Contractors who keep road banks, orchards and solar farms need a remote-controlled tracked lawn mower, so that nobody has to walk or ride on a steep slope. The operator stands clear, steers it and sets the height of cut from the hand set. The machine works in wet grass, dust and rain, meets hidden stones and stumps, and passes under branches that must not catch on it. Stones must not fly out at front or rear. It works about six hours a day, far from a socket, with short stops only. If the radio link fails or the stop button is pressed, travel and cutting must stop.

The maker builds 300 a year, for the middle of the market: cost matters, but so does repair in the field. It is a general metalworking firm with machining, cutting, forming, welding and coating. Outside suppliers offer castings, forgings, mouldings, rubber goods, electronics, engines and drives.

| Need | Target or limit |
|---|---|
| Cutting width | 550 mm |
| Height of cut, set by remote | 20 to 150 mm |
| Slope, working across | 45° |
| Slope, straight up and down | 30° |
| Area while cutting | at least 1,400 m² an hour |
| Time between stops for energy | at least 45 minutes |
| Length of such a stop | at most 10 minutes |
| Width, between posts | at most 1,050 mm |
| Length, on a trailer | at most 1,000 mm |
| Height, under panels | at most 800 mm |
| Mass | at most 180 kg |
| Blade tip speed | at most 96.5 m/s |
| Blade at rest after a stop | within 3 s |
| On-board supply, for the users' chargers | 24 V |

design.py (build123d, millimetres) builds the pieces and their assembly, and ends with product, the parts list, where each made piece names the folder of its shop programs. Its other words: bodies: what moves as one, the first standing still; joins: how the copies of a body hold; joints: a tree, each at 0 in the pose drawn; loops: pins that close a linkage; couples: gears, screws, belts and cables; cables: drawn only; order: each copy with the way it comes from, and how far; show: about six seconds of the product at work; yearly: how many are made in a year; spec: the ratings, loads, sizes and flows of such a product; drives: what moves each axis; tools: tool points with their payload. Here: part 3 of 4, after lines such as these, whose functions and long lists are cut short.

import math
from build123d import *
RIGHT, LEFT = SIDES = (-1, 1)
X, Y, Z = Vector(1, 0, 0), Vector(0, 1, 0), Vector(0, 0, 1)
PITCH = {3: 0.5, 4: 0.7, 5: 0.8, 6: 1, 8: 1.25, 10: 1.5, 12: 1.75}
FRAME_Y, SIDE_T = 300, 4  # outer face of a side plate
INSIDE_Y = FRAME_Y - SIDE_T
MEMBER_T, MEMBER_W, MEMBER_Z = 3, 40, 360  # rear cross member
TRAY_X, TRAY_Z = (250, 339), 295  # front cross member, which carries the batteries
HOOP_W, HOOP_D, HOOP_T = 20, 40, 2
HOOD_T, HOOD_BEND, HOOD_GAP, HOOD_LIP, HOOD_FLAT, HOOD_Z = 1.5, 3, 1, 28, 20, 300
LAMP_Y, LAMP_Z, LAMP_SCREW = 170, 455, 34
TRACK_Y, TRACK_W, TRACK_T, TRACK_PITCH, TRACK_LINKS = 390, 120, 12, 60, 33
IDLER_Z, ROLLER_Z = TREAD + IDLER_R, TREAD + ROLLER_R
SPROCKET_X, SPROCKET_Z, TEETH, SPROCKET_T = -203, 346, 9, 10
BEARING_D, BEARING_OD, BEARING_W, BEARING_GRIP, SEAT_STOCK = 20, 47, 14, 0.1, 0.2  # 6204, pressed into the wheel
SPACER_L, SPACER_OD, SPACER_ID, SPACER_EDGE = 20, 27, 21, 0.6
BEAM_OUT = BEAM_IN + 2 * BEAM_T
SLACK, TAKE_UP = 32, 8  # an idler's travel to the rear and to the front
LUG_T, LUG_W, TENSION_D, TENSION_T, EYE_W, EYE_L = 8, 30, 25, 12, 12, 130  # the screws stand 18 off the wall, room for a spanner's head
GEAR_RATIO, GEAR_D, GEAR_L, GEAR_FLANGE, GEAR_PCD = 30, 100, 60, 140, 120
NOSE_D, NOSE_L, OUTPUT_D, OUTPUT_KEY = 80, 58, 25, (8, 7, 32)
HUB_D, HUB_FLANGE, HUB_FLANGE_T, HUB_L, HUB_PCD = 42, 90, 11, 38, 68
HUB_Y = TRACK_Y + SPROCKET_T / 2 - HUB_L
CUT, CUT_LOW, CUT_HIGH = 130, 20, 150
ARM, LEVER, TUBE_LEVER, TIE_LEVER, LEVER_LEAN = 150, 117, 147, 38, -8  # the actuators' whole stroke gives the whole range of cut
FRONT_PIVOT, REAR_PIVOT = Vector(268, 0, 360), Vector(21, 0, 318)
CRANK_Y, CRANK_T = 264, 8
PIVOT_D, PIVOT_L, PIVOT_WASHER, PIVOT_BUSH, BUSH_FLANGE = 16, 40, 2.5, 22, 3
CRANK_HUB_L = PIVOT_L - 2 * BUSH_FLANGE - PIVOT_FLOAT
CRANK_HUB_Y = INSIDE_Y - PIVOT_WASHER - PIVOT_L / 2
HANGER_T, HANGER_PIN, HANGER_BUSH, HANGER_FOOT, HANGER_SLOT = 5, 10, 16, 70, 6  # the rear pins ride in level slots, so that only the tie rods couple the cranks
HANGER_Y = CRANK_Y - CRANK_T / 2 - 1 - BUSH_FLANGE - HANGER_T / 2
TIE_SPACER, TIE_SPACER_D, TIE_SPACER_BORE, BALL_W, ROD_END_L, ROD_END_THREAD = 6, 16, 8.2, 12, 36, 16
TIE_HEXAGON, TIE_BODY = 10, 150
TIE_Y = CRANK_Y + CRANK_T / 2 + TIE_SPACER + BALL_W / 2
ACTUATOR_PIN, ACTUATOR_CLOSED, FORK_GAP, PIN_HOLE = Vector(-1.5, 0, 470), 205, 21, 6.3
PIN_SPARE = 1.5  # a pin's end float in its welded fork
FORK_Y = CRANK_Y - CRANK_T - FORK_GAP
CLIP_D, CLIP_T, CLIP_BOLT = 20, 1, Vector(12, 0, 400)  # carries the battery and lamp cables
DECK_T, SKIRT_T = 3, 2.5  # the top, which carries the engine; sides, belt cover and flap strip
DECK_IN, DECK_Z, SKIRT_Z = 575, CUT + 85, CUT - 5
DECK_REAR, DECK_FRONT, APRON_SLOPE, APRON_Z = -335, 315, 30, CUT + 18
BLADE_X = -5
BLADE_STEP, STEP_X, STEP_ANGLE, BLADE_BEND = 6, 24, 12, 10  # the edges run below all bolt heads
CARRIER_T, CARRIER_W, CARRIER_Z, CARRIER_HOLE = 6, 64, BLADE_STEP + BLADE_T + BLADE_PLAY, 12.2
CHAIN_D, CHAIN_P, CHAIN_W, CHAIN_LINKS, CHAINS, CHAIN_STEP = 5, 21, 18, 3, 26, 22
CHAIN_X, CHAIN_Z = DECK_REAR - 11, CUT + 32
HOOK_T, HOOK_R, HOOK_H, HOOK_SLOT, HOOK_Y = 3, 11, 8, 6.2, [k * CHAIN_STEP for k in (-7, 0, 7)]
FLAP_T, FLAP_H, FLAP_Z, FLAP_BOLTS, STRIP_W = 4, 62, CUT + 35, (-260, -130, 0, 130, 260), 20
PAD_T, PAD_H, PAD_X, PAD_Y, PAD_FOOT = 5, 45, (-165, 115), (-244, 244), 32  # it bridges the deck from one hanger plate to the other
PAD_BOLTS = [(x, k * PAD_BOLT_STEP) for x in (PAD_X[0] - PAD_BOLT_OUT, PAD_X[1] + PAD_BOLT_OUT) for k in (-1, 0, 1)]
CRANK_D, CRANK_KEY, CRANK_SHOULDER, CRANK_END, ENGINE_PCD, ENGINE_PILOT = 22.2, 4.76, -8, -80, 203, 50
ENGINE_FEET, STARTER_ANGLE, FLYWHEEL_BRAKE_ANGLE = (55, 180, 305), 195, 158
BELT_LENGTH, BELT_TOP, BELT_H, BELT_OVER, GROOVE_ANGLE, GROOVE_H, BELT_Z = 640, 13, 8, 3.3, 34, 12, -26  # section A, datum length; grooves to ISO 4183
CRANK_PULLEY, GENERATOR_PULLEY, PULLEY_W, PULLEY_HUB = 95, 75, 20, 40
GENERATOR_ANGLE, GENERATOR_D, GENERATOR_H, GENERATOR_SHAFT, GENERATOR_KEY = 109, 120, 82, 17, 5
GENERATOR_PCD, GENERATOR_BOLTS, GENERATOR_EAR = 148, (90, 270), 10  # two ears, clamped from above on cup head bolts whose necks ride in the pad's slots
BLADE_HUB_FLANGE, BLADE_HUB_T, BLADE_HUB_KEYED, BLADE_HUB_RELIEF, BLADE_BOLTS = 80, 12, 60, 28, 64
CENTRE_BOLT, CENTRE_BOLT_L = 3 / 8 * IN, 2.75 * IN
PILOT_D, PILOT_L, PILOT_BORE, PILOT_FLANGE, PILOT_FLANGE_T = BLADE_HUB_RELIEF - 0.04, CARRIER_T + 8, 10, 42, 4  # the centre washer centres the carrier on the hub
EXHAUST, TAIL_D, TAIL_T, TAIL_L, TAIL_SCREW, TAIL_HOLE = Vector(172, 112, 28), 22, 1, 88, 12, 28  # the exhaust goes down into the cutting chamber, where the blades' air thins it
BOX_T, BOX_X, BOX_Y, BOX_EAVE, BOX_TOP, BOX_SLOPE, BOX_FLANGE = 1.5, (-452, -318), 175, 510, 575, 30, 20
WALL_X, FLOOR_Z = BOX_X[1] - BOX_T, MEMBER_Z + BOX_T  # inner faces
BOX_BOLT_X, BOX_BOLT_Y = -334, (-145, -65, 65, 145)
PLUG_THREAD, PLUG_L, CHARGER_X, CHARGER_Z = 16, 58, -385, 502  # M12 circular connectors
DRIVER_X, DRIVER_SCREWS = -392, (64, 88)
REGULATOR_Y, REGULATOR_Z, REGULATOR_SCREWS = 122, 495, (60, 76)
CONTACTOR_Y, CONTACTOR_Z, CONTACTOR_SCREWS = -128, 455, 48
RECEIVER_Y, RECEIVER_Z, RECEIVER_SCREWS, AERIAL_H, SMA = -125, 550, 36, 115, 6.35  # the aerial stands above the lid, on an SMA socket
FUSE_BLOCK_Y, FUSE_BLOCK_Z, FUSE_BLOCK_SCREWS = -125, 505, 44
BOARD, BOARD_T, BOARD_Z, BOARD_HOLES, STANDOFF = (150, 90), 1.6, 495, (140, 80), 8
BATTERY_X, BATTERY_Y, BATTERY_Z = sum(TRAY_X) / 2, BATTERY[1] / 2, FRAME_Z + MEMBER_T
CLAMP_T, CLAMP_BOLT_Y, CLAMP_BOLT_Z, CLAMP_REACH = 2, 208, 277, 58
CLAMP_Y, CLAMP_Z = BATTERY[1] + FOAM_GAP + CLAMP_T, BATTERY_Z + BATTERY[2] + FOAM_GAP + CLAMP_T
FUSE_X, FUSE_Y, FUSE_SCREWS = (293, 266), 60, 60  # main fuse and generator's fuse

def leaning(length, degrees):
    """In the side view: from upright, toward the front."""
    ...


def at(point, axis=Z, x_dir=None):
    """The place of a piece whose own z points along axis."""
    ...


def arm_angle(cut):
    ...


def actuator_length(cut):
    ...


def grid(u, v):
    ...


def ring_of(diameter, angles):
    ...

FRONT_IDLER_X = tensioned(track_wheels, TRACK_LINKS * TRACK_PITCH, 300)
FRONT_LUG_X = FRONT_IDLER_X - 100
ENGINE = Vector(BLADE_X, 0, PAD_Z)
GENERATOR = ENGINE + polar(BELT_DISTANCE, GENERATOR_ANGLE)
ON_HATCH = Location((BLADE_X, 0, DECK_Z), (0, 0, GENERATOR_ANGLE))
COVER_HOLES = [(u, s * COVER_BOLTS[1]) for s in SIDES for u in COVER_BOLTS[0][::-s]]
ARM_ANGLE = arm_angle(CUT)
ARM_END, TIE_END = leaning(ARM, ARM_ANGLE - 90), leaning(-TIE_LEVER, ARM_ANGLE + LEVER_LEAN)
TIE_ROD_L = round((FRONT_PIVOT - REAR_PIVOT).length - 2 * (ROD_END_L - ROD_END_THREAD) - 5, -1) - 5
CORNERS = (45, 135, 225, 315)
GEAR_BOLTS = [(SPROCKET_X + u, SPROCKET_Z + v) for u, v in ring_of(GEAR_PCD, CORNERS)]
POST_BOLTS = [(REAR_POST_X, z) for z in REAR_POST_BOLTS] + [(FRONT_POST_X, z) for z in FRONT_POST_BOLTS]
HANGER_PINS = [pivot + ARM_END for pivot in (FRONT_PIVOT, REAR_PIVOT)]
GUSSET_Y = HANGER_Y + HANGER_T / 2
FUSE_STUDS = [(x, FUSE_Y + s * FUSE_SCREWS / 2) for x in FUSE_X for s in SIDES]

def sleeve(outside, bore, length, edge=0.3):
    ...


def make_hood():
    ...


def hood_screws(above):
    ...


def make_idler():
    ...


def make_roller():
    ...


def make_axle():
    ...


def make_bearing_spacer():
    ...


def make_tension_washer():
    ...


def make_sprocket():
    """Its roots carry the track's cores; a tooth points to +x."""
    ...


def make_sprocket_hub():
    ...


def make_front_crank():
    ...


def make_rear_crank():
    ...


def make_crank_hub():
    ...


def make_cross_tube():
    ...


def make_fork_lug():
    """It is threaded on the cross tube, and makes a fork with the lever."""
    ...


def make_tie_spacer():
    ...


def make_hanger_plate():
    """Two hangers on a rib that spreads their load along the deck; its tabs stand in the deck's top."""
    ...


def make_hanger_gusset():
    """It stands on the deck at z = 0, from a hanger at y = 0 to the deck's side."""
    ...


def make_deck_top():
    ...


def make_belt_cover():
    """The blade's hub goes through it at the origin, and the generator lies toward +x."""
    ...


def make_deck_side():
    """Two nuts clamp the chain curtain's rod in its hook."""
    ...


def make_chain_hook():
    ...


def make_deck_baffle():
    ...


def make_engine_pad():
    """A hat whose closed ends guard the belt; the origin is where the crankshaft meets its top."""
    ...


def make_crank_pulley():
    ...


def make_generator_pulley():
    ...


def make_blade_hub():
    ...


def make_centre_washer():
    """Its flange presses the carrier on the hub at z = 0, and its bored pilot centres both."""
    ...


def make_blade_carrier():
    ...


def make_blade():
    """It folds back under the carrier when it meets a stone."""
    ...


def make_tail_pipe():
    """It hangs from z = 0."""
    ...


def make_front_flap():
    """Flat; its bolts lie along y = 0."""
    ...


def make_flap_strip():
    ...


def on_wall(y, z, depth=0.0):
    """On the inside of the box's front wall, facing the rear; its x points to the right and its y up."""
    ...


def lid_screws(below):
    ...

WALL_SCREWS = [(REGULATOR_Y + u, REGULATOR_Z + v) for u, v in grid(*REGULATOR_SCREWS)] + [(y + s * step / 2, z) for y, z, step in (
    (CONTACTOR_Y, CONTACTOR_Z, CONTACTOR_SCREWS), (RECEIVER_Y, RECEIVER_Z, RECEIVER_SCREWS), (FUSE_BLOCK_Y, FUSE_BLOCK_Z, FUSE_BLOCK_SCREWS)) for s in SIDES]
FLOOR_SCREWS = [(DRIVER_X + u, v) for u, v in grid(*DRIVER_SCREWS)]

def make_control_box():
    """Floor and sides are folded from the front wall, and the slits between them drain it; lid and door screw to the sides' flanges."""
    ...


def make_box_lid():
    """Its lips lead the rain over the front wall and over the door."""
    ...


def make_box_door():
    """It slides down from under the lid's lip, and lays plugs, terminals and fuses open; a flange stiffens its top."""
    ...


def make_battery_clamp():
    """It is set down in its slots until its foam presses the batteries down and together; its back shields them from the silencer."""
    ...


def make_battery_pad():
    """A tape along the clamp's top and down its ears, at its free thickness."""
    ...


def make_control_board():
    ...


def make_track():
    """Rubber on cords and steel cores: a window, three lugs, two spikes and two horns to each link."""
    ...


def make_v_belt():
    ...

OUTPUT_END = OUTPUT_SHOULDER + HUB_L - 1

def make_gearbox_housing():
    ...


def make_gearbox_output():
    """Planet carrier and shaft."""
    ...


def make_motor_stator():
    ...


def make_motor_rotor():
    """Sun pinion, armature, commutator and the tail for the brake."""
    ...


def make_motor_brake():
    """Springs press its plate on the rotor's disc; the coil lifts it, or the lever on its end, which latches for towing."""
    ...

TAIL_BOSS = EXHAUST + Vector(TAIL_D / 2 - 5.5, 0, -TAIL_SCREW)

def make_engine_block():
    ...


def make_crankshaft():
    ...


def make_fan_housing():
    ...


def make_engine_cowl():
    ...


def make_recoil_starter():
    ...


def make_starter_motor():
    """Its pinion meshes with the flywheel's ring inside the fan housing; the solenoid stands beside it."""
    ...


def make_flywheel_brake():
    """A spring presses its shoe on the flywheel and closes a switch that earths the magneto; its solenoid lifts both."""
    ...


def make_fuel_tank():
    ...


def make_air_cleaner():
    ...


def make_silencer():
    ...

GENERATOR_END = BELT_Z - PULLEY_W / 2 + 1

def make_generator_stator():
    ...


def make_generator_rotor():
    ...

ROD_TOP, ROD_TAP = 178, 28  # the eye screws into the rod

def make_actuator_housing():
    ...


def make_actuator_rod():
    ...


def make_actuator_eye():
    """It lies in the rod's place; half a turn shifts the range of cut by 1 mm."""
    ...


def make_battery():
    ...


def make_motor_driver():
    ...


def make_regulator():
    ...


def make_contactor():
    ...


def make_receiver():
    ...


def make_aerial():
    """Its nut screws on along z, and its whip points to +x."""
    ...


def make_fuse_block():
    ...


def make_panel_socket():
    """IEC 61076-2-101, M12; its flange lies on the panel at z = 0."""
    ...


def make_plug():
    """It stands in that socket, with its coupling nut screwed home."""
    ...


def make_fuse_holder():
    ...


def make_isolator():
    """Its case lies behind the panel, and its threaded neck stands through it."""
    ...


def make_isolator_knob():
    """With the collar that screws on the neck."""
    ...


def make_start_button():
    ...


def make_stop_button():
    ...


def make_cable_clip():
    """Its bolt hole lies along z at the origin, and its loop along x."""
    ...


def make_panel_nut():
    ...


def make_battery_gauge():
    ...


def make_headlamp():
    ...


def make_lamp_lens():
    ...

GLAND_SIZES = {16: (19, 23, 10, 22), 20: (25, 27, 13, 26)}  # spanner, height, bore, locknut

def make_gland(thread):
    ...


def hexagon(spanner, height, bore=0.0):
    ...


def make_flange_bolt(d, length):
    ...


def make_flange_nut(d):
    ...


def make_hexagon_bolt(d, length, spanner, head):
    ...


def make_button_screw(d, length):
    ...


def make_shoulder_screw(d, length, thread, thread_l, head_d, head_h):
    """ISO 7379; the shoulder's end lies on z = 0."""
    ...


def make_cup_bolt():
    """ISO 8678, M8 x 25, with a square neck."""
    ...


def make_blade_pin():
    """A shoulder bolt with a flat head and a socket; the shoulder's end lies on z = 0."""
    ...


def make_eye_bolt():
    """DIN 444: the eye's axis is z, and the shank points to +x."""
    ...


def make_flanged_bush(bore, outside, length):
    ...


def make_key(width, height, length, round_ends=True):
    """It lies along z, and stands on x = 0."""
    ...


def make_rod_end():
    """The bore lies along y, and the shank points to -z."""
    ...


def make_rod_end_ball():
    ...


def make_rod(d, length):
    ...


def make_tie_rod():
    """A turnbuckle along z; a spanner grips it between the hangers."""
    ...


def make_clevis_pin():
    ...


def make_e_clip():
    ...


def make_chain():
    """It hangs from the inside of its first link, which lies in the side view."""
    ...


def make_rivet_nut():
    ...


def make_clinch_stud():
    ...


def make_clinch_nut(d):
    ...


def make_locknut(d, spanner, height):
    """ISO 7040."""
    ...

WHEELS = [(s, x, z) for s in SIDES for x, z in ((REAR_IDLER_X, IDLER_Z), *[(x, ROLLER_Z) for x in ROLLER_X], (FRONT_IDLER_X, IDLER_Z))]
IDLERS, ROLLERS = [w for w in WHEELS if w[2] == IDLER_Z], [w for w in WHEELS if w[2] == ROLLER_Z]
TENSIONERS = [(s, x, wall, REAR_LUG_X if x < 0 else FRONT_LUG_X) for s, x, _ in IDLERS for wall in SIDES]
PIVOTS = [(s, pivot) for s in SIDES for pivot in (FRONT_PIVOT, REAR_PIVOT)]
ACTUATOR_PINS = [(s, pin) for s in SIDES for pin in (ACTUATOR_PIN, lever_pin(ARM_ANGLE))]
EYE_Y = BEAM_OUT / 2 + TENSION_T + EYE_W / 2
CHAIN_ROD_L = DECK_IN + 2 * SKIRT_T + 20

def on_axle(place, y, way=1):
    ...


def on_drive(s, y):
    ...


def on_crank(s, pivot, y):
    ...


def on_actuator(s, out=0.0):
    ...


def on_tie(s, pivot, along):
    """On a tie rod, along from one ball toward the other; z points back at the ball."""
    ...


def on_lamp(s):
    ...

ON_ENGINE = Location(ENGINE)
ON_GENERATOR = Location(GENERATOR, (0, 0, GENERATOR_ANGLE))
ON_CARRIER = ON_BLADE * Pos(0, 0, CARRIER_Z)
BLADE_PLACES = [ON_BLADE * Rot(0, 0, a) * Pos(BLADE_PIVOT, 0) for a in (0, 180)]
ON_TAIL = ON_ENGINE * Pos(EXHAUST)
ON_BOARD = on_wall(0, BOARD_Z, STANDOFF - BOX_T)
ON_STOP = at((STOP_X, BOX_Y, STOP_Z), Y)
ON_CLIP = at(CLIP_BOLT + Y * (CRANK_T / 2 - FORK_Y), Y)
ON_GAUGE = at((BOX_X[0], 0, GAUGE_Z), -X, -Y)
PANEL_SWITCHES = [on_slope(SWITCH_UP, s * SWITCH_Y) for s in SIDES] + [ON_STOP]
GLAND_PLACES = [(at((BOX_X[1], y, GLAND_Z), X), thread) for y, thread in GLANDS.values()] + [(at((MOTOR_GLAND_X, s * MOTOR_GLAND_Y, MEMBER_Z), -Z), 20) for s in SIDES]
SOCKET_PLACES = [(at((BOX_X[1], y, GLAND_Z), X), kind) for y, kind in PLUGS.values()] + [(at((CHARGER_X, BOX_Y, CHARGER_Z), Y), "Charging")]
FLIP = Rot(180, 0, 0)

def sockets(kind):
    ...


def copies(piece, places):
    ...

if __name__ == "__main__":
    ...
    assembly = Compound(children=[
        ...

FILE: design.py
        *copies(make_flange_bolt(8, 35), [at((x, s * FRAME_Y, z), Y * s) for s in SIDES for x, z in POST_BOLTS]),  # Post bolt
        *copies(make_flange_nut(8), [at((x, s * (INSIDE_Y - HOOP_W), z), Y * -s) for s in SIDES for x, z in POST_BOLTS]),  # Post nut
        Location() * make_hood(),  # Hood-1
        *copies(make_rivet_nut(), hood_screws(0)),  # Rivet nut
        *copies(make_button_screw(5, 16), hood_screws(HOOD_GAP + HOOD_T)),  # Hood screw
        *copies(make_headlamp(), [on_lamp(s) for s in SIDES]),  # Headlamp
        *copies(make_lamp_lens(), [on_lamp(s) for s in SIDES]),  # Lamp lens
        *copies(make_button_screw(5, 10), [on_lamp(s) * Pos(u, 0, -HOOD_T) * FLIP for s in SIDES for u in (-LAMP_SCREW, LAMP_SCREW)]),  # Lamp screw
        *copies(make_track(), [Location((0, s * TRACK_Y, 0)) for s in SIDES]),  # Track
        *copies(make_idler(), [on_axle(w, 0) for w in IDLERS]),  # Idler
        *copies(make_roller(), [on_axle(w, 0) for w in ROLLERS]),  # Roller
        *copies(make_axle(), [on_axle(w, 0) for w in WHEELS]),  # Axle
        *copies(sleeve(28.6, BEARING_D, BEARING_W, 0), [on_axle(w, way * SPACER_L / 2, way) for w in WHEELS for way in SIDES]),  # Bearing inner ring
        *copies(sleeve(BEARING_OD, 28.7, BEARING_W), [on_axle(w, way * SPACER_L / 2, way) for w in WHEELS for way in SIDES]),  # Bearing outer ring
        *copies(make_bearing_spacer(), [on_axle(w, k * (SPACER_L + BEARING_W) - SPACER_L / 2) for w in WHEELS for k in (-1, 0, 1)]),  # Bearing spacer
        *copies(make_flange_bolt(10, 25), [on_axle(w, wall * BEAM_OUT / 2, wall) for w in ROLLERS for wall in SIDES]),  # Roller bolt
        *copies(make_hexagon_bolt(10, 45, 16, 6.4), [on_axle(w, wall * (EYE_Y + EYE_W / 2), wall) for w in IDLERS for wall in SIDES]),  # Idler bolt
        *copies(make_tension_washer(), [on_axle(w, wall * BEAM_OUT / 2, wall) for w in IDLERS for wall in SIDES]),  # Tension washer
        *copies(make_eye_bolt(), [at((x, s * TRACK_Y + wall * EYE_Y, IDLER_Z), Y, X if lug > x else -X) for s, x, wall, lug in TENSIONERS]),  # Tension screw
        *copies(hexagon(16, 8.4, 10), [at((lug + way * LUG_T / 2, s * TRACK_Y + wall * EYE_Y, IDLER_Z), X * way, Z) for s, x, wall, lug in TENSIONERS for way in SIDES]),  # Tension nut
        *copies(make_gearbox_housing(), [on_drive(s, INSIDE_Y) for s in SIDES]),  # Gearbox housing
        *copies(make_gearbox_output(), [on_drive(s, INSIDE_Y) for s in SIDES]),  # Gearbox output
        *copies(make_motor_stator(), [on_drive(s, INSIDE_Y) for s in SIDES]),  # Motor stator
        *copies(make_motor_rotor(), [on_drive(s, INSIDE_Y) for s in SIDES]),  # Motor rotor
        *copies(make_motor_brake(), [on_drive(s, INSIDE_Y) for s in SIDES]),  # Motor brake
        *copies(make_flange_bolt(8, 16), [at((x, s * FRAME_Y, z), Y * s) for s in SIDES for x, z in GEAR_BOLTS]),  # Gearbox bolt
        *copies(make_key(*OUTPUT_KEY), [on_drive(s, HUB_Y + HUB_L / 2) * Pos(OUTPUT_D / 2 - 4, 0) for s in SIDES]),  # Sprocket key
        *copies(make_sprocket_hub(), [on_drive(s, HUB_Y) for s in SIDES]),  # Sprocket hub
        *copies(make_sprocket(), [on_drive(s, TRACK_Y - SPROCKET_T / 2) for s in SIDES]),  # Sprocket
        *copies(make_flange_bolt(8, 20), [on_drive(s, HUB_Y + HUB_L) * Pos(*p) for s in SIDES for p in ring_of(HUB_PCD, CORNERS)]),  # Sprocket bolt
        *copies(sleeve(40, 10.5, 3, 0), [on_drive(s, HUB_Y + HUB_L) for s in SIDES]),  # Hub washer
        *copies(make_flange_bolt(10, 25), [on_drive(s, HUB_Y + HUB_L + 3) for s in SIDES]),  # Hub bolt
        *copies(make_front_crank(), [on_crank(s, FRONT_PIVOT, CRANK_Y) for s in SIDES]),  # Front crank
        *copies(make_rear_crank(), [on_crank(s, REAR_PIVOT, CRANK_Y) for s in SIDES]),  # Rear crank
        *copies(make_crank_hub(), [at(p + Y * (s * CRANK_HUB_Y - CRANK_HUB_L / 2), Y) for s, p in PIVOTS]),  # Crank hub
        at(FRONT_PIVOT + leaning(TUBE_LEVER, ARM_ANGLE + LEVER_LEAN) - Y * (CRANK_Y - CRANK_T / 2), Y) * make_cross_tube(),  # Cross tube-1
        *copies(make_fork_lug(), [on_crank(s, FRONT_PIVOT, FORK_Y) * Rot(0, LEVER_LEAN, 0) * Pos(0, 0, TUBE_LEVER) for s in SIDES]),  # Fork lug
        *copies(make_flanged_bush(PIVOT_D, PIVOT_BUSH, 16), [at(p + Y * (s * CRANK_HUB_Y + way * CRANK_HUB_L / 2), Y * way) for s, p in PIVOTS for way in SIDES]),  # Pivot bush
        *copies(make_shoulder_screw(PIVOT_D, PIVOT_L, 12, 18, 24, 10), [at(p + Y * s * (INSIDE_Y - PIVOT_WASHER), Y * -s) for s, p in PIVOTS]),  # Pivot screw
        *copies(sleeve(24, 13, PIVOT_WASHER, 0), [at(p + Y * s * INSIDE_Y, Y * -s) for s, p in PIVOTS]),  # Pivot washer
        *copies(hexagon(18, 10.8, 12), [at(p + Y * s * FRAME_Y, Y * s) for s, p in PIVOTS]),  # Pivot nut
        *copies(make_tie_rod(), [on_tie(s, FRONT_PIVOT, (FRONT_PIVOT - REAR_PIVOT).length / 2) for s in SIDES]),  # Tie rod
        *copies(make_rod_end(), [on_tie(s, FRONT_PIVOT, 0) for s in SIDES]),  # Rod end
        *copies(make_rod_end(), [on_tie(s, REAR_PIVOT, 0) for s in SIDES]),  # Left-hand rod end
        *copies(make_rod_end_ball(), [at(FRONT_PIVOT + TIE_END + Y * s * TIE_Y, Y) for s in SIDES]),  # Rod end ball
        *copies(make_rod_end_ball(), [at(REAR_PIVOT + TIE_END + Y * s * TIE_Y, Y) for s in SIDES]),  # Left-hand rod end ball
        *copies(hexagon(13, 4, 8), [on_tie(s, FRONT_PIVOT, ROD_END_L) * FLIP for s in SIDES]),  # Jam nut
        *copies(hexagon(13, 4, 8), [on_tie(s, REAR_PIVOT, ROD_END_L) * FLIP for s in SIDES]),  # Left-hand jam nut
        *copies(make_tie_spacer(), [at(p + TIE_END + Y * s * (CRANK_Y + CRANK_T / 2), Y * s) for s, p in PIVOTS]),  # Tie spacer
        *copies(make_hexagon_bolt(8, 25, 13, 5.3), [at(p + TIE_END + Y * s * (TIE_Y + BALL_W / 2), Y * s) for s, p in PIVOTS]),  # Tie bolt
        *copies(make_actuator_housing(), [on_actuator(s) for s in SIDES]),  # Actuator housing
        *copies(make_actuator_rod(), [on_actuator(s, actuator_length(CUT) - ACTUATOR_CLOSED) for s in SIDES]),  # Actuator rod
        *copies(make_actuator_eye(), [on_actuator(s, actuator_length(CUT) - ACTUATOR_CLOSED) for s in SIDES]),  # Actuator eye
        *copies(hexagon(16, 5, 10), [on_actuator(s, actuator_length(CUT) - ACTUATOR_CLOSED) * Pos(0, 0, ROD_TOP) for s in SIDES]),  # Actuator eye nut
        *copies(make_clevis_pin(), [at(p + Y * s * (CRANK_Y + (CRANK_T + PIN_SPARE) / 2), Y * s) for s, p in ACTUATOR_PINS]),  # Clevis pin
        *copies(make_e_clip(), [at(p + Y * s * (FORK_Y - (CRANK_T + PIN_SPARE) / 2 - 0.03), Y * -s, -Z) for s, p in ACTUATOR_PINS]),  # E-clip
        Location() * make_deck_top(),  # Deck top-1
        *copies(make_deck_side(), [Location((0, s * (DECK_IN + SKIRT_T) / 2, 0)) for s in SIDES]),  # Deck side
        Location((BLADE_X, 0, SKIRT_Z)) * make_deck_baffle(),  # Deck baffle-1
        *copies(make_chain_hook(), [Location((0, y, 0)) for y in HOOK_Y]),  # Chain hook
        ON_HATCH * Pos(0, 0, -DECK_T - SKIRT_T) * make_belt_cover(),  # Belt cover-1
        *copies(make_clinch_nut(6), [ON_HATCH * Pos(*p) for p in COVER_HOLES]),  # Cover nut
        *copies(make_flange_bolt(6, 12), [ON_HATCH * Pos(*p, -DECK_T - SKIRT_T) * FLIP for p in COVER_HOLES]),  # Cover bolt
        *copies(make_hanger_plate(), [Location((0, s * HANGER_Y, 0)) for s in SIDES]),  # Hanger plate
        *copies(make_hanger_gusset(), [at((p.X, s * GUSSET_Y, DECK_Z), Z, X * s) for s in SIDES for p in HANGER_PINS]),  # Hanger gusset
        *copies(make_flanged_bush(HANGER_PIN, HANGER_BUSH, 8), [at(p + ARM_END + Y * s * (HANGER_Y + HANGER_T / 2), Y * s) for s, p in PIVOTS]),  # Hanger bush
        *copies(make_shoulder_screw(HANGER_PIN, 10, 8, 13, 16, 7), [at(p + ARM_END + Y * s * (CRANK_Y - CRANK_T / 2), Y * -s) for s, p in PIVOTS]),  # Hanger screw
        *copies(hexagon(13, 4, 8), [at(p + ARM_END + Y * s * (CRANK_Y + CRANK_T / 2), Y * s) for s, p in PIVOTS]),  # Hanger nut
        at((CHAIN_X, CHAIN_ROD_L / 2, CHAIN_Z), Y) * make_rod(6, CHAIN_ROD_L),  # Chain rod-1
        *copies(hexagon(10, 5.2, 6), [at((CHAIN_X, s * (DECK_IN + SKIRT_T + way * SKIRT_T) / 2, CHAIN_Z), Y * s * way) for way in (1, -1) for s in SIDES]),  # Chain nut
        *copies(make_chain(), [Location((CHAIN_X, (k - (CHAINS - 1) / 2) * CHAIN_STEP, CHAIN_Z + 3)) for k in range(CHAINS)]),  # Chain
        at((DECK_FRONT, 0, FLAP_Z), X) * make_front_flap(),  # Front flap-1
        at((DECK_FRONT + FLAP_T, 0, FLAP_Z), X) * make_flap_strip(),  # Flap strip-1
        *copies(make_flange_bolt(6, 20), [at((DECK_FRONT + FLAP_T + SKIRT_T, y, FLAP_Z), X) for y in FLAP_BOLTS]),  # Flap bolt
        *copies(make_locknut(6, 10, 7), [at((DECK_FRONT - DECK_T, y, FLAP_Z), -X) for y in FLAP_BOLTS]),  # Flap nut
        ON_ENGINE * make_engine_pad(),  # Engine pad-1
        *copies(make_flange_bolt(8, 20), [at((x, y, DECK_Z - DECK_T), -Z) for x, y in PAD_BOLTS]),  # Pad bolt
        *copies(make_flange_nut(8), [at((x, y, DECK_Z + PAD_T)) for x, y in PAD_BOLTS]),  # Pad nut
        ON_ENGINE * make_engine_block(),  # Engine block-1
        ON_ENGINE * make_crankshaft(),  # Crankshaft-1
        ON_ENGINE * make_fan_housing(),  # Fan housing-1
        ON_ENGINE * make_engine_cowl(),  # Engine cowl-1
        ON_ENGINE * make_recoil_starter(),  # Recoil starter-1
        ON_ENGINE * make_fuel_tank(),  # Fuel tank-1
        ON_ENGINE * make_air_cleaner(),  # Air cleaner-1
        ON_ENGINE * make_silencer(),  # Silencer-1
        ON_ENGINE * make_starter_motor(),  # Starter motor-1
        ON_ENGINE * make_flywheel_brake(),  # Flywheel brake-1
        ON_TAIL * make_tail_pipe(),  # Tail pipe-1
        ON_TAIL * at((TAIL_D / 2, 0, -TAIL_SCREW), X) * make_button_screw(4, 6),  # Tail pipe screw-1
        *copies(make_flange_bolt(8, 20), [ON_ENGINE * Pos(*p, -PAD_T) * FLIP for p in ring_of(ENGINE_PCD, ENGINE_FEET)]),  # Engine bolt
        ON_GENERATOR * make_generator_stator(),  # Generator stator-1
        ON_GENERATOR * make_generator_rotor(),  # Generator rotor-1
        *copies(make_cup_bolt(), [ON_GENERATOR * Pos(*p, -PAD_T) * FLIP for p in ring_of(GENERATOR_PCD, GENERATOR_BOLTS)]),  # Generator bolt
        *copies(make_flange_nut(8), [ON_GENERATOR * Pos(*p, GENERATOR_EAR) for p in ring_of(GENERATOR_PCD, GENERATOR_BOLTS)]),  # Generator nut
        ON_ENGINE * Pos(CRANK_D / 2 - CRANK_KEY / 2 - 0.205, 0, CRANK_SHOULDER - 36) * make_key(CRANK_KEY, CRANK_KEY, 60, False),  # Crank key-1
        ON_GENERATOR * Pos(GENERATOR_SHAFT / 2 - 3, 0, BELT_Z + 4) * make_key(GENERATOR_KEY, GENERATOR_KEY, 20),  # Generator key-1
        ON_ENGINE * Pos(0, 0, BELT_Z) * make_crank_pulley(),  # Crank pulley-1
        ON_GENERATOR * Pos(0, 0, BELT_Z) * make_generator_pulley(),  # Generator pulley-1
        ON_GENERATOR * Pos(0, 0, BELT_Z - PULLEY_W / 2) * FLIP * sleeve(25, 6.4, 3, 0),  # Pulley washer-1
        ON_GENERATOR * Pos(0, 0, BELT_Z - PULLEY_W / 2 - 3) * FLIP * make_hexagon_bolt(6, 16, 10, 4),  # Pulley bolt-1
        ON_ENGINE * Pos(0, 0, BELT_Z) * Rot(0, 0, GENERATOR_ANGLE) * make_v_belt(),  # V-belt-1
        ON_CARRIER * Pos(0, 0, CARRIER_T) * make_blade_hub(),  # Blade hub-1
        ON_CARRIER * make_blade_carrier(),  # Blade carrier-1
        *copies(make_blade(), BLADE_PLACES),  # Blade
        *copies(make_blade_pin(), [p * Pos(0, 0, CARRIER_Z) * FLIP for p in BLADE_PLACES]),  # Blade pin
        *copies(make_locknut(12, 18, 14.4), [p * Pos(0, 0, CARRIER_Z + CARRIER_T) for p in BLADE_PLACES]),  # Blade nut
        *copies(make_flange_bolt(8, 16), [ON_CARRIER * Pos(*p) * FLIP for p in ring_of(BLADE_BOLTS, (0, 180))]),  # Blade bolt
        ON_CARRIER * make_centre_washer(),  # Centre washer-1
        ON_CARRIER * Pos(0, 0, -PILOT_FLANGE_T) * FLIP * make_hexagon_bolt(CENTRE_BOLT, CENTRE_BOLT_L, 14.3, 6),  # Centre bolt-1
        *copies(make_battery(), [Location((BATTERY_X, s * BATTERY_Y, BATTERY_Z)) for s in SIDES]),  # Battery
        Location() * make_battery_clamp(),  # Battery clamp-1
        Location() * make_battery_pad(),  # Battery pad-1
        *copies(make_flange_bolt(6, 12), [at((TRAY_X[0] - CLAMP_T, s * CLAMP_BOLT_Y, CLAMP_BOLT_Z), -X) for s in SIDES]),  # Clamp bolt
        *copies(make_flange_nut(6), [at((TRAY_X[0] + MEMBER_T, s * CLAMP_BOLT_Y, CLAMP_BOLT_Z), X) for s in SIDES]),  # Clamp nut
        *copies(make_fuse_holder(), [Location((x, FUSE_Y, CLAMP_Z)) for x in FUSE_X]),  # Fuse holder
        *copies(make_clinch_stud(), [Location((x, y, CLAMP_Z - CLAMP_T)) for x, y in FUSE_STUDS]),  # Fuse stud

        *copies(hexagon(7, 3.2, 4), [Location((x, y, CLAMP_Z + 4)) for x, y in FUSE_STUDS]),  # Fuse nut
        Location() * make_control_box(),  # Control box-1
        Location() * make_box_lid(),  # Box lid-1
        Location() * make_box_door(),  # Box door-1
        *copies(make_flange_bolt(6, 12), [Location((BOX_BOLT_X, y, FLOOR_Z)) for y in BOX_BOLT_Y]),  # Box bolt
        *copies(make_flange_nut(6), [at((BOX_BOLT_X, y, MEMBER_Z - MEMBER_T), -Z) for y in BOX_BOLT_Y]),  # Box nut
        *copies(make_clinch_nut(5), [p * FLIP for p in lid_screws(2 * BOX_T)]),  # Clinch nut
        *copies(make_button_screw(5, 8), lid_screws(0)),  # Lid screw
        Location((DRIVER_X, 0, FLOOR_Z)) * make_motor_driver(),  # Motor driver-1
        on_wall(REGULATOR_Y, REGULATOR_Z) * make_regulator(),  # Regulator-1
        on_wall(CONTACTOR_Y, CONTACTOR_Z) * make_contactor(),  # Contactor-1
        on_wall(RECEIVER_Y, RECEIVER_Z) * make_receiver(),  # Receiver-1
        at((BOX_X[1] + 3, RECEIVER_Y, RECEIVER_Z), X, Z) * make_aerial(),  # Aerial-1
        on_wall(FUSE_BLOCK_Y, FUSE_BLOCK_Z) * make_fuse_block(),  # Fuse block-1
        *copies(make_button_screw(4, 8), [at((BOX_X[1], y, z), X) for y, z in WALL_SCREWS] + [at((x, y, MEMBER_Z), -Z) for x, y in FLOOR_SCREWS]),  # Module screw
        ON_BOARD * make_control_board(),  # Control board-1
        *copies(sleeve(4.2, 3, STANDOFF, 0), [ON_BOARD * Pos(*p, -STANDOFF) for p in grid(*BOARD_HOLES)]),  # Standoff
        *copies(make_button_screw(3, 6), [ON_BOARD * Pos(*p, BOARD_T) for p in grid(*BOARD_HOLES)]),  # Board screw
        PANEL_SWITCHES[0] * make_isolator(),  # Isolator-1
        PANEL_SWITCHES[1] * make_start_button(),  # Start button-1
        ON_STOP * make_stop_button(),  # Stop button-1
        PANEL_SWITCHES[0] * make_isolator_knob(),  # Isolator knob-1
        *copies(make_panel_nut(), [p * Pos(0, 0, -BOX_T) * FLIP for p in PANEL_SWITCHES[1:]]),  # Panel nut
        ON_CLIP * make_cable_clip(),  # Cable clip-1
        ON_CLIP * Pos(0, 0, 2 * CLIP_T) * make_button_screw(6, 8),  # Clip screw-1
        ON_GAUGE * make_battery_gauge(),  # Battery gauge-1
        *copies(make_gland(16), [p for p, thread in GLAND_PLACES if thread == 16]),  # Gland M16
        *copies(make_gland(20), [p for p, thread in GLAND_PLACES if thread == 20]),  # Gland M20
        *copies(hexagon(GLAND_SIZES[16][3], 5, 16), [p * Pos(0, 0, -BOX_T) * FLIP for p, thread in GLAND_PLACES if thread == 16]),  # Gland nut M16
        *copies(hexagon(GLAND_SIZES[20][3], 6, 20), [p * Pos(0, 0, -BOX_T) * FLIP for p, thread in GLAND_PLACES if thread == 20]),  # Gland nut M20
        *copies(make_panel_socket(), sockets("Lift")),  # Lift socket
        *copies(make_panel_socket(), sockets("Brake")),  # Brake socket
        *copies(make_panel_socket(), sockets("Lamp")),  # Lamp socket
        *copies(make_panel_socket(), sockets("Engine")),  # Engine socket
        *copies(make_panel_socket(), sockets("Charging")),  # Charging socket
        *copies(hexagon(19, 3, PLUG_THREAD), [p * Pos(0, 0, -BOX_T) * FLIP for p, _ in SOCKET_PLACES]),  # Socket nut
        *copies(make_plug(), sockets("Lift")),  # Lift plug
        *copies(make_plug(), sockets("Brake")),  # Brake plug
        *copies(make_plug(), sockets("Lamp")),  # Lamp plug
        *copies(make_plug(), sockets("Engine")),  # Engine plug
    ])


# The product

YEARLY = 300
ORANGE, GREY, ZINC, BLACK = "#ee5a1c paint", "#33383d paint", "zinc steel", "black plastic"
S235, DC01, C45 = "mild steel S235", "steel DC01", "steel C45"
HAND = {RIGHT: "right", LEFT: "left"}
GEARMOTOR = "DC motor 24 V 550 W 3000 rpm with planetary gearbox 30:1 and spring-applied brake 4 N m with hand release"
ENGINE_UNIT = ("vertical-shaft four-stroke petrol engine 224 cc, 4 kW, released for 45 degrees of tilt, shaft 22.2 mm, with tank 1.3 l, silencer with spark arrester, recoil starter, "
               "electric starter 24 V 400 W geared 10:1, and spring-applied flywheel brake 5 N m with 24 V release")
GENERATOR_UNIT = "permanent-magnet generator 28 V 1200 W, shaft 17 mm"
ACTUATOR_UNIT = "electric linear actuator 24 V 50 W, 1000 N, 10 mm/s, stroke 100, self-locking, with limit switches and screwed rod eye M10 with thin nut"
BEARING_UNIT = "sealed deep-groove ball bearing 6204-2RS, anti-creep type, 20 x 47 x 14"  # two rubber rings in its outside grip the plastic; they are not drawn
LAMP_UNIT, ROD_END_UNIT = "LED headlamp 24 V 9 W, IP67", "female rod end M8, bore 8, 10 kN"
LEFT_ROD_END_UNIT = "female rod end M8 left-hand, bore 8, 10 kN"
ISOLATOR_UNIT, START_UNIT = "battery isolator switch 48 V 125 A, 22 mm", "panel push button 22 mm, 24 V, 1 NO"
PATCH = " with thread-locking patch"  # screws that have neither this nor a locking nut go in with thread locker
STOP_UNIT = "emergency stop button 22 mm, 40 mm head, twist release, 2 NC, 10 A"


def n(piece, *numbers):
    return [f"{piece}-{k}" for k in numbers]


def first(piece, count):
    return n(piece, *range(1, count + 1))


def part_of(piece, index, each):
    """The copies that belong to one of several like places, counted from 0."""
    return n(piece, *range(index * each + 1, (index + 1) * each + 1))


def made(name, material, finish, **more):
    return {name: {"folder": name.lower().replace(" ", "_"), "material": material, "finish": finish, **more}}


def bought(name, material, finish, grams, *threads, **more):
    return {"bought": name, "material": material, "finish": finish, "grams": grams, **({"threads": list(threads)} if threads else {}), **more}


def thread(male, d, start, end, pitch=None):
    return {"male": male, "d": d, "pitch": pitch or PITCH[d], "from": list(start), "to": list(end)}


def tapped(d, places, start, end):
    return [thread(False, d, (*p, start), (*p, end)) for p in places]


def flange_bolt(d, length, more=""):
    return bought(f"hex flange bolt M{d} x {length}{more}, class 8.8, zinc plated, DIN 6921", "steel, class 8.8", ZINC, round(0.0062 * d * d * (length + 3 * d), 1), thread(True, d, (0, 0, 0), (0, 0, -length)))


def hexagon_bolt(d, length):
    return bought(f"hexagon bolt M{d} x {length}{PATCH}, class 8.8, zinc plated, ISO 4017", "steel, class 8.8", ZINC, round(0.0056 * d * d * (length + 2 * d), 1), thread(True, d, (0, 0, 0), (0, 0, -length)))


def flange_nut(d):
    return bought(f"serrated flange nut M{d}, class 8, zinc plated, DIN 6923", "steel, class 8", ZINC, round(0.0154 * d ** 3, 1), thread(False, d, (0, 0, 0), (0, 0, d)))


def gland(d):
    name = f"cable gland M{d} x 1.5, nylon, IP68"
    return {f"Gland M{d}": bought(name, "pa6", BLACK, d * d / 32, thread(True, d, (0, 0, 0), (0, 0, -8), 1.5)),
            f"Gland nut M{d}": bought(f"locknut M{d} x 1.5 for a cable gland", "pa6", BLACK, d / 10, thread(False, d, (0, 0, 0), (0, 0, 5), 1.5))}


def connector(kind, coding, plug=True):
    """A socket in the box's wall and its plug; no two kinds fit each other."""
    pieces = {f"{kind} socket": bought(f"circular panel socket M12, {coding}, IP67", "nickel-plated brass", "nickel", 18, thread(True, PLUG_THREAD, (0, 0, 0), (0, 0, -15), 1.5), thread(False, 12, (0, 0, 4), (0, 0, -5.5), 1)),
              f"{kind} plug": bought(f"circular cable plug M12, {coding}, IP67", "pa6", BLACK, 22, thread(True, 12, (0, 0, 4), (0, 0, -4.5), 1))}
    return pieces if plug else {f"{kind} socket": pieces[f"{kind} socket"]}


BARREL = thread(True, 22, (0, 0, 0), (0, 0, -12), 1.5)
PIECES = {
    **{k: v for name in ("Right side plate", "Left side plate", "Rear member", "Battery tray", "Rail", "Leg box", "Side rib", "Beam stub", "Track beam", "Beam bulkhead",
                         "Tension lug", "Actuator stub", "Actuator lug", "Hoop arch", "Rear post", "Front post", "Post sleeve", "Rope guide") for k, v in made(name, S235, ORANGE).items()},
    **{k: v for name in ("Front crank", "Rear crank", "Crank hub", "Cross tube", "Fork lug", "Deck top", "Deck side", "Deck baffle", "Hanger plate", "Hanger gusset",
                         "Chain hook", "Belt cover", "Engine pad", "Flap strip") for k, v in made(name, S235, GREY).items()},
    **made("Hood", DC01, ORANGE), **made("Control box", DC01, ORANGE), **made("Box lid", DC01, ORANGE), **made("Box door", DC01, ORANGE), **made("Battery clamp", DC01, ORANGE),
    **made("Idler", "PBT-GF30", BLACK), **made("Roller", "PBT-GF30", BLACK),
    **made("Axle", C45, ZINC), **made("Bearing spacer", S235, ZINC), **made("Tension washer", S235, ZINC), **made("Tie spacer", "free-cutting steel 11SMnPb30", ZINC),
    **made("Sprocket", "wear steel 450 HB", "black paint"), **made("Sprocket hub", C45, ZINC),
    **made("Crank pulley", C45, ZINC), **made("Generator pulley", C45, ZINC), **made("Blade hub", C45, ZINC), **made("Centre washer", C45, ZINC),
    **made("Blade carrier", "structural steel S355", "black paint"), **made("Tail pipe", "stainless steel 304", "stainless steel"),
    **made("Blade", "alloy steel 42CrMo4", "black paint"),
    **made("Front flap", "rubber NR", "black rubber"), **made("Control board", "FR4", "green"),
    "Track": bought("rubber track 120 x 60 x 33, an endless belt on steel cords and cores, with two screw-in steel spikes to each link", "rubber", "#2b2d2f rubber", 8000),
    "V-belt": bought("cogged V-belt AX 24, 13 x 8, inside length 610", "rubber", "black rubber", 69),
    "Bearing inner ring": bought(BEARING_UNIT, "bearing steel", "steel", 30), "Bearing outer ring": bought(BEARING_UNIT, "bearing steel", "steel", 76),
    "Gearbox housing": bought(GEARMOTOR, "aluminium", "aluminium", 1700, *tapped(8, ring_of(GEAR_PCD, CORNERS), 0, -12)),
    "Gearbox output": bought(GEARMOTOR, "steel", "steel", 1300, thread(False, 10, (0, 0, OUTPUT_END), (0, 0, OUTPUT_END - 26))),
    "Motor stator": bought(GEARMOTOR, "steel", "black paint", 2000), "Motor rotor": bought(GEARMOTOR, "steel and copper", "copper", 1300),
    "Motor brake": bought(GEARMOTOR, "steel", ZINC, 850),
    "Engine block": bought(ENGINE_UNIT, "aluminium", "#55585b paint", 6200, *tapped(8, ring_of(ENGINE_PCD, ENGINE_FEET), 0, 22)),
    "Crankshaft": bought(ENGINE_UNIT, "steel", "steel", 3900, thread(False, CENTRE_BOLT, (0, 0, CRANK_END), (0, 0, CRANK_END + 32), IN / 24)),
    "Fan housing": bought(ENGINE_UNIT, "pa6", BLACK, 500), "Engine cowl": bought(ENGINE_UNIT, "pa6", "#d81e1e plastic", 450),
    "Recoil starter": bought(ENGINE_UNIT, "steel", "#c81a22 paint", 600), "Fuel tank": bought(ENGINE_UNIT, "HDPE", BLACK, 450),
    "Air cleaner": bought(ENGINE_UNIT, "pa6", BLACK, 600), "Silencer": bought(ENGINE_UNIT, "steel", "blackened steel", 900, thread(False, 4, TAIL_BOSS, TAIL_BOSS + X * 4.4)),
    "Starter motor": bought(ENGINE_UNIT, "steel", "black paint", 1300), "Flywheel brake": bought(ENGINE_UNIT, "steel", ZINC, 250),
    "Starter grip": bought("recoil starter grip", "pa6", BLACK, 25),
    "Grommet": bought("rubber grommet for a 12 mm hole, 12 x 8, 3 mm panel", "rubber", "black rubber", 1.03, flexible=True),
    "Generator stator": bought(GENERATOR_UNIT, "aluminium", "black paint", 2300),
    "Generator rotor": bought(GENERATOR_UNIT, "steel", "steel", 1200, thread(False, 6, (0, 0, GENERATOR_END), (0, 0, GENERATOR_END + 18))),
    "Actuator housing": bought(ACTUATOR_UNIT, "aluminium and zinc", "black paint", 720), "Actuator rod": bought(ACTUATOR_UNIT, "stainless steel", "chrome", 205, thread(False, 10, (0, 0, ROD_TOP), (0, 0, ROD_TOP - ROD_TAP))),
    "Actuator eye": bought(ACTUATOR_UNIT, "steel", ZINC, 70, thread(True, 10, (0, 0, ACTUATOR_CLOSED - 12), (0, 0, ROD_TOP - 20))),
    "Actuator eye nut": bought(ACTUATOR_UNIT, "steel", ZINC, 5, thread(False, 10, (0, 0, 0), (0, 0, 5))),
    "Battery": bought("sealed lead-acid battery 12 V 24 Ah, 181 x 77 x 170", "ABS and lead", BLACK, 6500),
    "Battery pad": bought("self-adhesive EPDM foam tape 25 x 5, 400 long", "foam", "black foam", 7),
    "Fuse holder": bought("MIDI fuse 32 V 80 A in its holder", "pa6", BLACK, 45),
    "Fuse block": bought("two-way block with blade fuses 32 V, 10 A and 5 A", "pa6", BLACK, 35, *tapped(4, [(s * FUSE_BLOCK_SCREWS / 2, 0) for s in SIDES], 0, 9)),
    "Motor driver": bought("two-channel DC motor driver module 24 V, 2 x 60 A, with heat sinks", "aluminium", "aluminium", 240, *tapped(4, grid(*DRIVER_SCREWS), 0, 9)),
    "Regulator": bought("rectifier and charge regulator module 28 V 45 A", "aluminium", "aluminium", 280, *tapped(4, grid(*REGULATOR_SCREWS), 0, 9)),
    "Contactor": bought("DC contactor 125 A, coil 24 V, with precharge resistor 470 ohm", "PBT", BLACK, 190, *tapped(4, [(s * CONTACTOR_SCREWS / 2, 0) for s in SIDES], 0, 9)),
    "Receiver": bought("radio receiver module 2.4 GHz, 7 channels, 5 V, with fail-safe and SMA socket", "ABS", BLACK, 25, *tapped(4, [(s * RECEIVER_SCREWS / 2, 0) for s in SIDES], 0, 9),
                       thread(True, SMA, (0, 0, -2), (0, 0, -10), IN / 36)),
    "Aerial": bought("dipole aerial 2.4 GHz with SMA elbow", "TPE", BLACK, 10, thread(False, SMA, (0, 0, 0), (0, 0, 6), IN / 36)),
    "Isolator": bought(ISOLATOR_UNIT, "pa6", BLACK, 105, thread(True, 22, (0, 0, 0), (0, 0, 7), 1.5)),
    "Isolator knob": bought(ISOLATOR_UNIT, "pa6", BLACK, 25, thread(False, 22, (0, 0, 0), (0, 0, 8), 1.5)),
    "Start button": bought(START_UNIT, "pa6", BLACK, 29, BARREL), "Stop button": bought(STOP_UNIT, "pa6", "red plastic", 48, BARREL),
    "Cable clip": bought("rubber-lined P-clip 20 mm, DIN 3016", "zinc steel", "black rubber", 12), "Clip screw": {"bought": "ISO7380 M6x8"},
    "Panel nut": bought("panel nut M22 x 1.5", "pa6", "grey plastic", 3, thread(False, 22, (0, 0, 0), (0, 0, 6), 1.5)),
    "Battery gauge": bought("snap-in panel battery gauge 24 V", "ABS", "#e6e3dc plastic", 30),
    "Headlamp": bought(LAMP_UNIT, "aluminium", "black paint", 140, *tapped(5, [(s * LAMP_SCREW, 0) for s in SIDES], 0, 12)),
    "Lamp lens": bought(LAMP_UNIT, "PC", "clear", 10),
    **gland(16), **gland(20),
    **connector("Lift", "A-coded, 4 poles, 4 A"), **connector("Brake", "B-coded, 5 poles, 4 A"), **connector("Lamp", "D-coded, 4 poles, 4 A"), **connector("Engine", "L-coded, 5 poles, 16 A"),
    **connector("Charging", "T-coded, 4 poles, 12 A", plug=False),
    "Socket nut": bought("thin nut M16 x 1.5 for a panel socket", "nickel-plated brass", "nickel", 3, thread(False, PLUG_THREAD, (0, 0, 0), (0, 0, 3), 1.5)),
    "Post bolt": flange_bolt(8, 35), "Flap bolt": flange_bolt(6, 20), "Pad bolt": flange_bolt(8, 20), "Clamp bolt": flange_bolt(6, 12), "Box bolt": flange_bolt(6, 12),
    "Roller bolt": flange_bolt(10, 25, PATCH), "Gearbox bolt": flange_bolt(8, 16, PATCH), "Sprocket bolt": flange_bolt(8, 20, PATCH), "Hub bolt": flange_bolt(10, 25, PATCH),
    "Engine bolt": flange_bolt(8, 20, PATCH), "Blade bolt": flange_bolt(8, 16, PATCH), "Cover bolt": flange_bolt(6, 12, PATCH),
    "Idler bolt": hexagon_bolt(10, 45), "Tie bolt": hexagon_bolt(8, 25), "Pulley bolt": hexagon_bolt(6, 16),
    "Post nut": flange_nut(8), "Pad nut": flange_nut(8), "Generator nut": flange_nut(8), "Clamp nut": flange_nut(6), "Box nut": flange_nut(6),
    **{name: {"bought": size} for name, size in {
        "Hood screw": "ISO7380 M5x16", "Lamp screw": "ISO7380 M5x10", "Tension nut": "ISO4032 M10", "Pivot washer": "ISO7089 M12", "Pivot nut": "ISO4032 M12",
        "Blade nut": "ISO7040 M12", "Tail pipe screw": "ISO7380 M4x6", "Jam nut": "ISO4035 M8", "Hanger nut": "ISO4035 M8", "E-clip": "DIN6799 4", "Chain nut": "ISO4032 M6",
        "Flap nut": "ISO7040 M6", "Cover nut": "CLINCH M6", "Fuse stud": "STUD M4x12", "Fuse nut": "ISO4032 M4", "Clinch nut": "CLINCH M5", "Lid screw": "ISO7380 M5x8", "Module screw": "ISO7380 M4x8",
        "Standoff": "STANDOFF M3x8", "Board screw": "ISO7380 M3x6"}.items()},
    "Chain rod": bought(f"threaded rod M6 x {CHAIN_ROD_L:g}, class 8.8, zinc plated, DIN 976", "steel, class 8.8", ZINC, 106, thread(True, 6, (0, 0, 0), (0, 0, -CHAIN_ROD_L))),
    "Rivet nut": bought("blind rivet nut M5, flat head, sheet 0.5-3, steel", "zinc steel", ZINC, 2, thread(False, 5, (0, 0, -6.5), (0, 0, -12))),
    "Tension screw": bought(f"eye bolt DIN 444 LB M10 x {EYE_L}, zinc plated", "steel, class 8.8", ZINC, 85, thread(True, 10, (20, 0, 0), (EYE_L, 0, 0))),
    "Sprocket key": bought("parallel key DIN 6885 A 8 x 7 x 32", "steel C45", "steel", 13),
    "Generator key": bought("parallel key DIN 6885 A 5 x 5 x 20", "steel C45", "steel", 4),
    "Crank key": bought("square key 3/16 inch x 60", "steel C45", "steel", 11),
    "Hub washer": bought("large washer M10 x 40 x 3, zinc plated", "steel", ZINC, 27),
    "Pulley washer": bought("thick washer M6 x 25 x 3, zinc plated", "steel", ZINC, 11),
    "Generator bolt": bought("cup head square neck bolt M8 x 25, class 8.8, zinc plated, ISO 8678", "steel, class 8.8", ZINC, 17, thread(True, 8, (0, 0, -4), (0, 0, -25))),
    "Blade pin": bought("shoulder bolt for swinging blades, 20 x 4.5, M12 x 22, class 10.9", "steel, class 10.9", ZINC, 46, thread(True, 12, (0, 0, -3), (0, 0, -22))),
    "Centre bolt": bought(f"hexagon bolt 3/8-24 UNF x 2 3/4 inch{PATCH}, fully threaded, grade 8", "steel, grade 8", ZINC, 46, thread(True, CENTRE_BOLT, (0, 0, 0), (0, 0, -CENTRE_BOLT_L), IN / 24)),
    "Pivot bush": bought("flanged sintered bush 16 x 22 x 16, flange 28 x 3", "sintered bronze SINT-A50, oil-soaked", "bronze, brass-coloured", 23.6),
    "Hanger bush": bought("flanged sintered bush 10 x 16 x 8, flange 22 x 3", "sintered bronze SINT-A50, oil-soaked", "bronze, brass-coloured", 10),
    "Pivot screw": bought(f"shoulder screw 16 x 40, M12{PATCH}, ISO 7379, 12.9", "alloy steel 12.9", "blackened steel", 108, thread(True, 12, (0, 0, -4), (0, 0, -18))),
    "Hanger screw": bought("shoulder screw 10 x 10, M8, ISO 7379, 12.9", "alloy steel 12.9", "blackened steel", 20, thread(True, 8, (0, 0, 0), (0, 0, -13))),
    "Rod end": bought(ROD_END_UNIT, "zinc steel", ZINC, 33, thread(False, 8, (0, 0, -ROD_END_L), (0, 0, ROD_END_THREAD - ROD_END_L))),
    "Left-hand rod end": bought(LEFT_ROD_END_UNIT, "zinc steel", ZINC, 33, thread(False, 8, (0, 0, -ROD_END_L), (0, 0, ROD_END_THREAD - ROD_END_L))),
    "Rod end ball": bought(ROD_END_UNIT, "bearing steel", "chrome", 10), "Left-hand rod end ball": bought(LEFT_ROD_END_UNIT, "bearing steel", "chrome", 10),
    "Left-hand jam nut": bought("thin nut M8 left-hand, zinc plated, DIN 439", "steel, class 04", ZINC, 3, thread(False, 8, (0, 0, 0), (0, 0, 4))),
    "Tie rod": bought(f"hexagon turnbuckle rod {TIE_HEXAGON} x {TIE_ROD_L:g} with right- and left-hand M8 ends, zinc plated", "steel C45", ZINC, 123,
                      *[thread(True, 8, (0, 0, s * TIE_BODY / 2), (0, 0, s * TIE_ROD_L / 2)) for s in SIDES]),
    "Clevis pin": bought("clevis pin 6 x 42 with clip groove, zinc plated", "free-cutting steel", ZINC, 10),
    "Chain": bought("link chain DIN5685-A 5 x 21, 3 links, zinc-plated", "mild steel", ZINC, 31),
}

WHEEL_NAMES = [f"{HAND[s]} {wheel}" for s in SIDES for wheel in ("rear idler", "rear roller", "front roller", "front idler")]
WHEEL_COPIES = [f"Idler-{IDLERS.index(w) + 1}" if w in IDLERS else f"Roller-{ROLLERS.index(w) + 1}" for w in WHEELS]
DECK_WELDMENT = ["Deck top-1", *first("Deck side", 2), "Deck baffle-1", *first("Chain hook", 3), *first("Hanger plate", 2), *first("Hanger gusset", 4)]
CRANKS = ["Front crank-1", "Rear crank-1", "Front crank-2", "Rear crank-2"]
SIDE_PLATES = ["Right side plate-1", "Left side plate-1"]
ENGINE_COPIES = [f"{piece}-1" for piece in ("Engine block", "Fan housing", "Engine cowl", "Recoil starter", "Fuel tank", "Air cleaner", "Silencer", "Starter motor", "Flywheel brake")]

BODIES = {
    "frame": ["Rear member-1"],
    "front cranks": [*first("Front crank", 2), *n("Crank hub", 1, 3), "Cross tube-1", *first("Fork lug", 2), *n("Pivot bush", 1, 2, 5, 6), *first("Rod end ball", 2),
                     *[c for piece in ("Tie spacer", "Tie bolt", "Hanger screw", "Hanger nut") for c in n(piece, 1, 3)], *n("Clevis pin", 2, 4), *n("E-clip", 2, 4)],
    "deck": [*DECK_WELDMENT, *n("Hanger bush", 1, 3), "Chain rod-1", *first("Chain nut", 4), *first("Chain", CHAINS), "Front flap-1", "Flap strip-1", *first("Flap bolt", 5), *first("Flap nut", 5),
             "Belt cover-1", *first("Cover nut", 4), *first("Cover bolt", 4), "Engine pad-1", *first("Pad bolt", 6), *first("Pad nut", 6), *ENGINE_COPIES, *first("Engine bolt", 3),
             "Tail pipe-1", "Tail pipe screw-1", "Generator stator-1", *first("Generator bolt", 2), *first("Generator nut", 2), "V-belt-1"],
    "blade": ["Crankshaft-1", "Crank key-1", "Crank pulley-1", "Blade hub-1", "Blade carrier-1", *first("Blade pin", 2), *first("Blade nut", 2), *first("Blade bolt", 2), "Centre washer-1", "Centre bolt-1"],
    "generator": ["Generator rotor-1", "Generator key-1", "Generator pulley-1", "Pulley washer-1", "Pulley bolt-1"],
}
JOINS = [["Deck top-1", c, "weld"] for c in DECK_WELDMENT[1:]] + [[c, "Chain rod-1", "linked"] for c in first("Chain", CHAINS)]  # all welds are MAG
JOINS += [["Rope guide-1", "Hoop arch-2", "weld"], ["Grommet-1", "Rope guide-1", "snap"], ["Starter grip-1", "Grommet-1", "press"], ["Battery gauge-1", "Box door-1", "snap"]]
JOINS += [[c, "Control box-1", "press"] for c in first("Clinch nut", 8) + first("Standoff", 4)] + [[c, "Battery clamp-1", "press"] for c in first("Fuse stud", 4)]
JOINS += [[c, "Deck top-1", "press"] for c in first("Cover nut", 4)] + [["Battery pad-1", "Battery clamp-1", "glue"]]
JOINS += [[f"Lamp lens-{k}", f"Headlamp-{k}", "glue"] for k in (1, 2)]  # bonded as sold
JOINTS = [
    {"name": "lift", "type": "hinge", "on": "frame", "moves": "front cranks", "at": FRONT_PIVOT, "axis": Y, "range": [arm_angle(c) - ARM_ANGLE for c in (CUT_LOW, CUT_HIGH)]},
    {"name": "deck", "type": "hinge", "on": "front cranks", "moves": "deck", "at": FRONT_PIVOT + ARM_END, "axis": Y},
    {"name": "blade", "type": "hinge", "on": "deck", "moves": "blade", "at": ENGINE, "axis": -Z},
    {"name": "generator", "type": "hinge", "on": "deck", "moves": "generator", "at": GENERATOR, "axis": -Z},
]
LOOPS = []
COUPLES = [{"follows": "generator", "drive": "blade", "between": ["Generator pulley-1", "Crank pulley-1"], "belt": "V-belt-1"}]
DRIVES = [{"joint": "blade", "by": ["Engine block-1", "Crankshaft-1"], "rated": 10.6, "peak": 12.5, "speed": 3200 * 6, "brake": True}]

for k, place in enumerate(BLADE_PLACES, 1):  # the blades are matched within 0.5 g, and the cutter is balanced on its pilot; turning flings them out
    BODIES[f"swinging blade {k}"] = [f"Blade-{k}"]
    JOINTS.append({"name": f"swinging blade {k}", "type": "hinge", "on": "blade", "moves": f"swinging blade {k}", "at": (place * Pos(0, 0, BLADE_STEP)).position, "axis": Z, "holds_by": "load"})

for k, (s, pivot) in enumerate(PIVOTS):
    JOINS += [[f"Crank hub-{k + 1}", CRANKS[k], "weld"], *[[c, f"Crank hub-{k + 1}", "press"] for c in part_of("Pivot bush", k, 2)]]

for k, (s, x, z) in enumerate(WHEELS):
    name, slides = WHEEL_NAMES[k], x == FRONT_IDLER_X
    BODIES[name] = [WHEEL_COPIES[k], *part_of("Bearing outer ring", k, 2)]
    JOINS += [[c, WHEEL_COPIES[k], "press"] for c in part_of("Bearing outer ring", k, 2)]
    if slides:
        j = IDLERS.index((s, x, z))
        BODIES[f"{HAND[s]} tensioner"] = [f"Axle-{k + 1}", *part_of("Bearing inner ring", k, 2), *part_of("Bearing spacer", k, 3), *[c for p in ("Idler bolt", "Tension washer", "Tension screw") for c in part_of(p, j, 2)]]
        JOINTS.append({"name": f"{HAND[s]} tension", "type": "slide", "on": "frame", "moves": f"{HAND[s]} tensioner", "at": (x, s * TRACK_Y, z), "axis": X, "range": [-SLACK, TAKE_UP],
                       "holds_by": [f"Tension washer-{2 * j + 1}", f"Track beam-{k // 4 + 1}"]})
        for screw, wall in enumerate(SIDES, 2 * j):  # the two nuts of a screw are turned in their places, one on each side of the lug
            nuts = f"{HAND[s]} {'outer' if wall == s else 'inner'} tension nuts"
            BODIES[nuts] = part_of("Tension nut", screw, 2)
            JOINTS.append({"name": nuts, "type": "hinge", "on": "frame", "moves": nuts, "at": (FRONT_LUG_X, s * TRACK_Y + wall * EYE_Y, z), "axis": -X,
                           "range": [-SLACK * 360 / PITCH[10], TAKE_UP * 360 / PITCH[10]]})
            COUPLES += [{"follows": f"{HAND[s]} tension", "drive": nuts, "ratio": PITCH[10] / 360, "between": [f"Tension screw-{screw + 1}", nut]} for nut in BODIES[nuts]]
    JOINTS.append({"name": name, "type": "hinge", "on": f"{HAND[s]} tensioner" if slides else "frame", "moves": name, "at": (x, s * TRACK_Y, z), "axis": Y})
    COUPLES.append({"follows": name, "drive": f"{HAND[s]} drive", "between": [WHEEL_COPIES[k], f"Sprocket-{k // 4 + 1}"], "belt": f"Track-{k // 4 + 1}"})
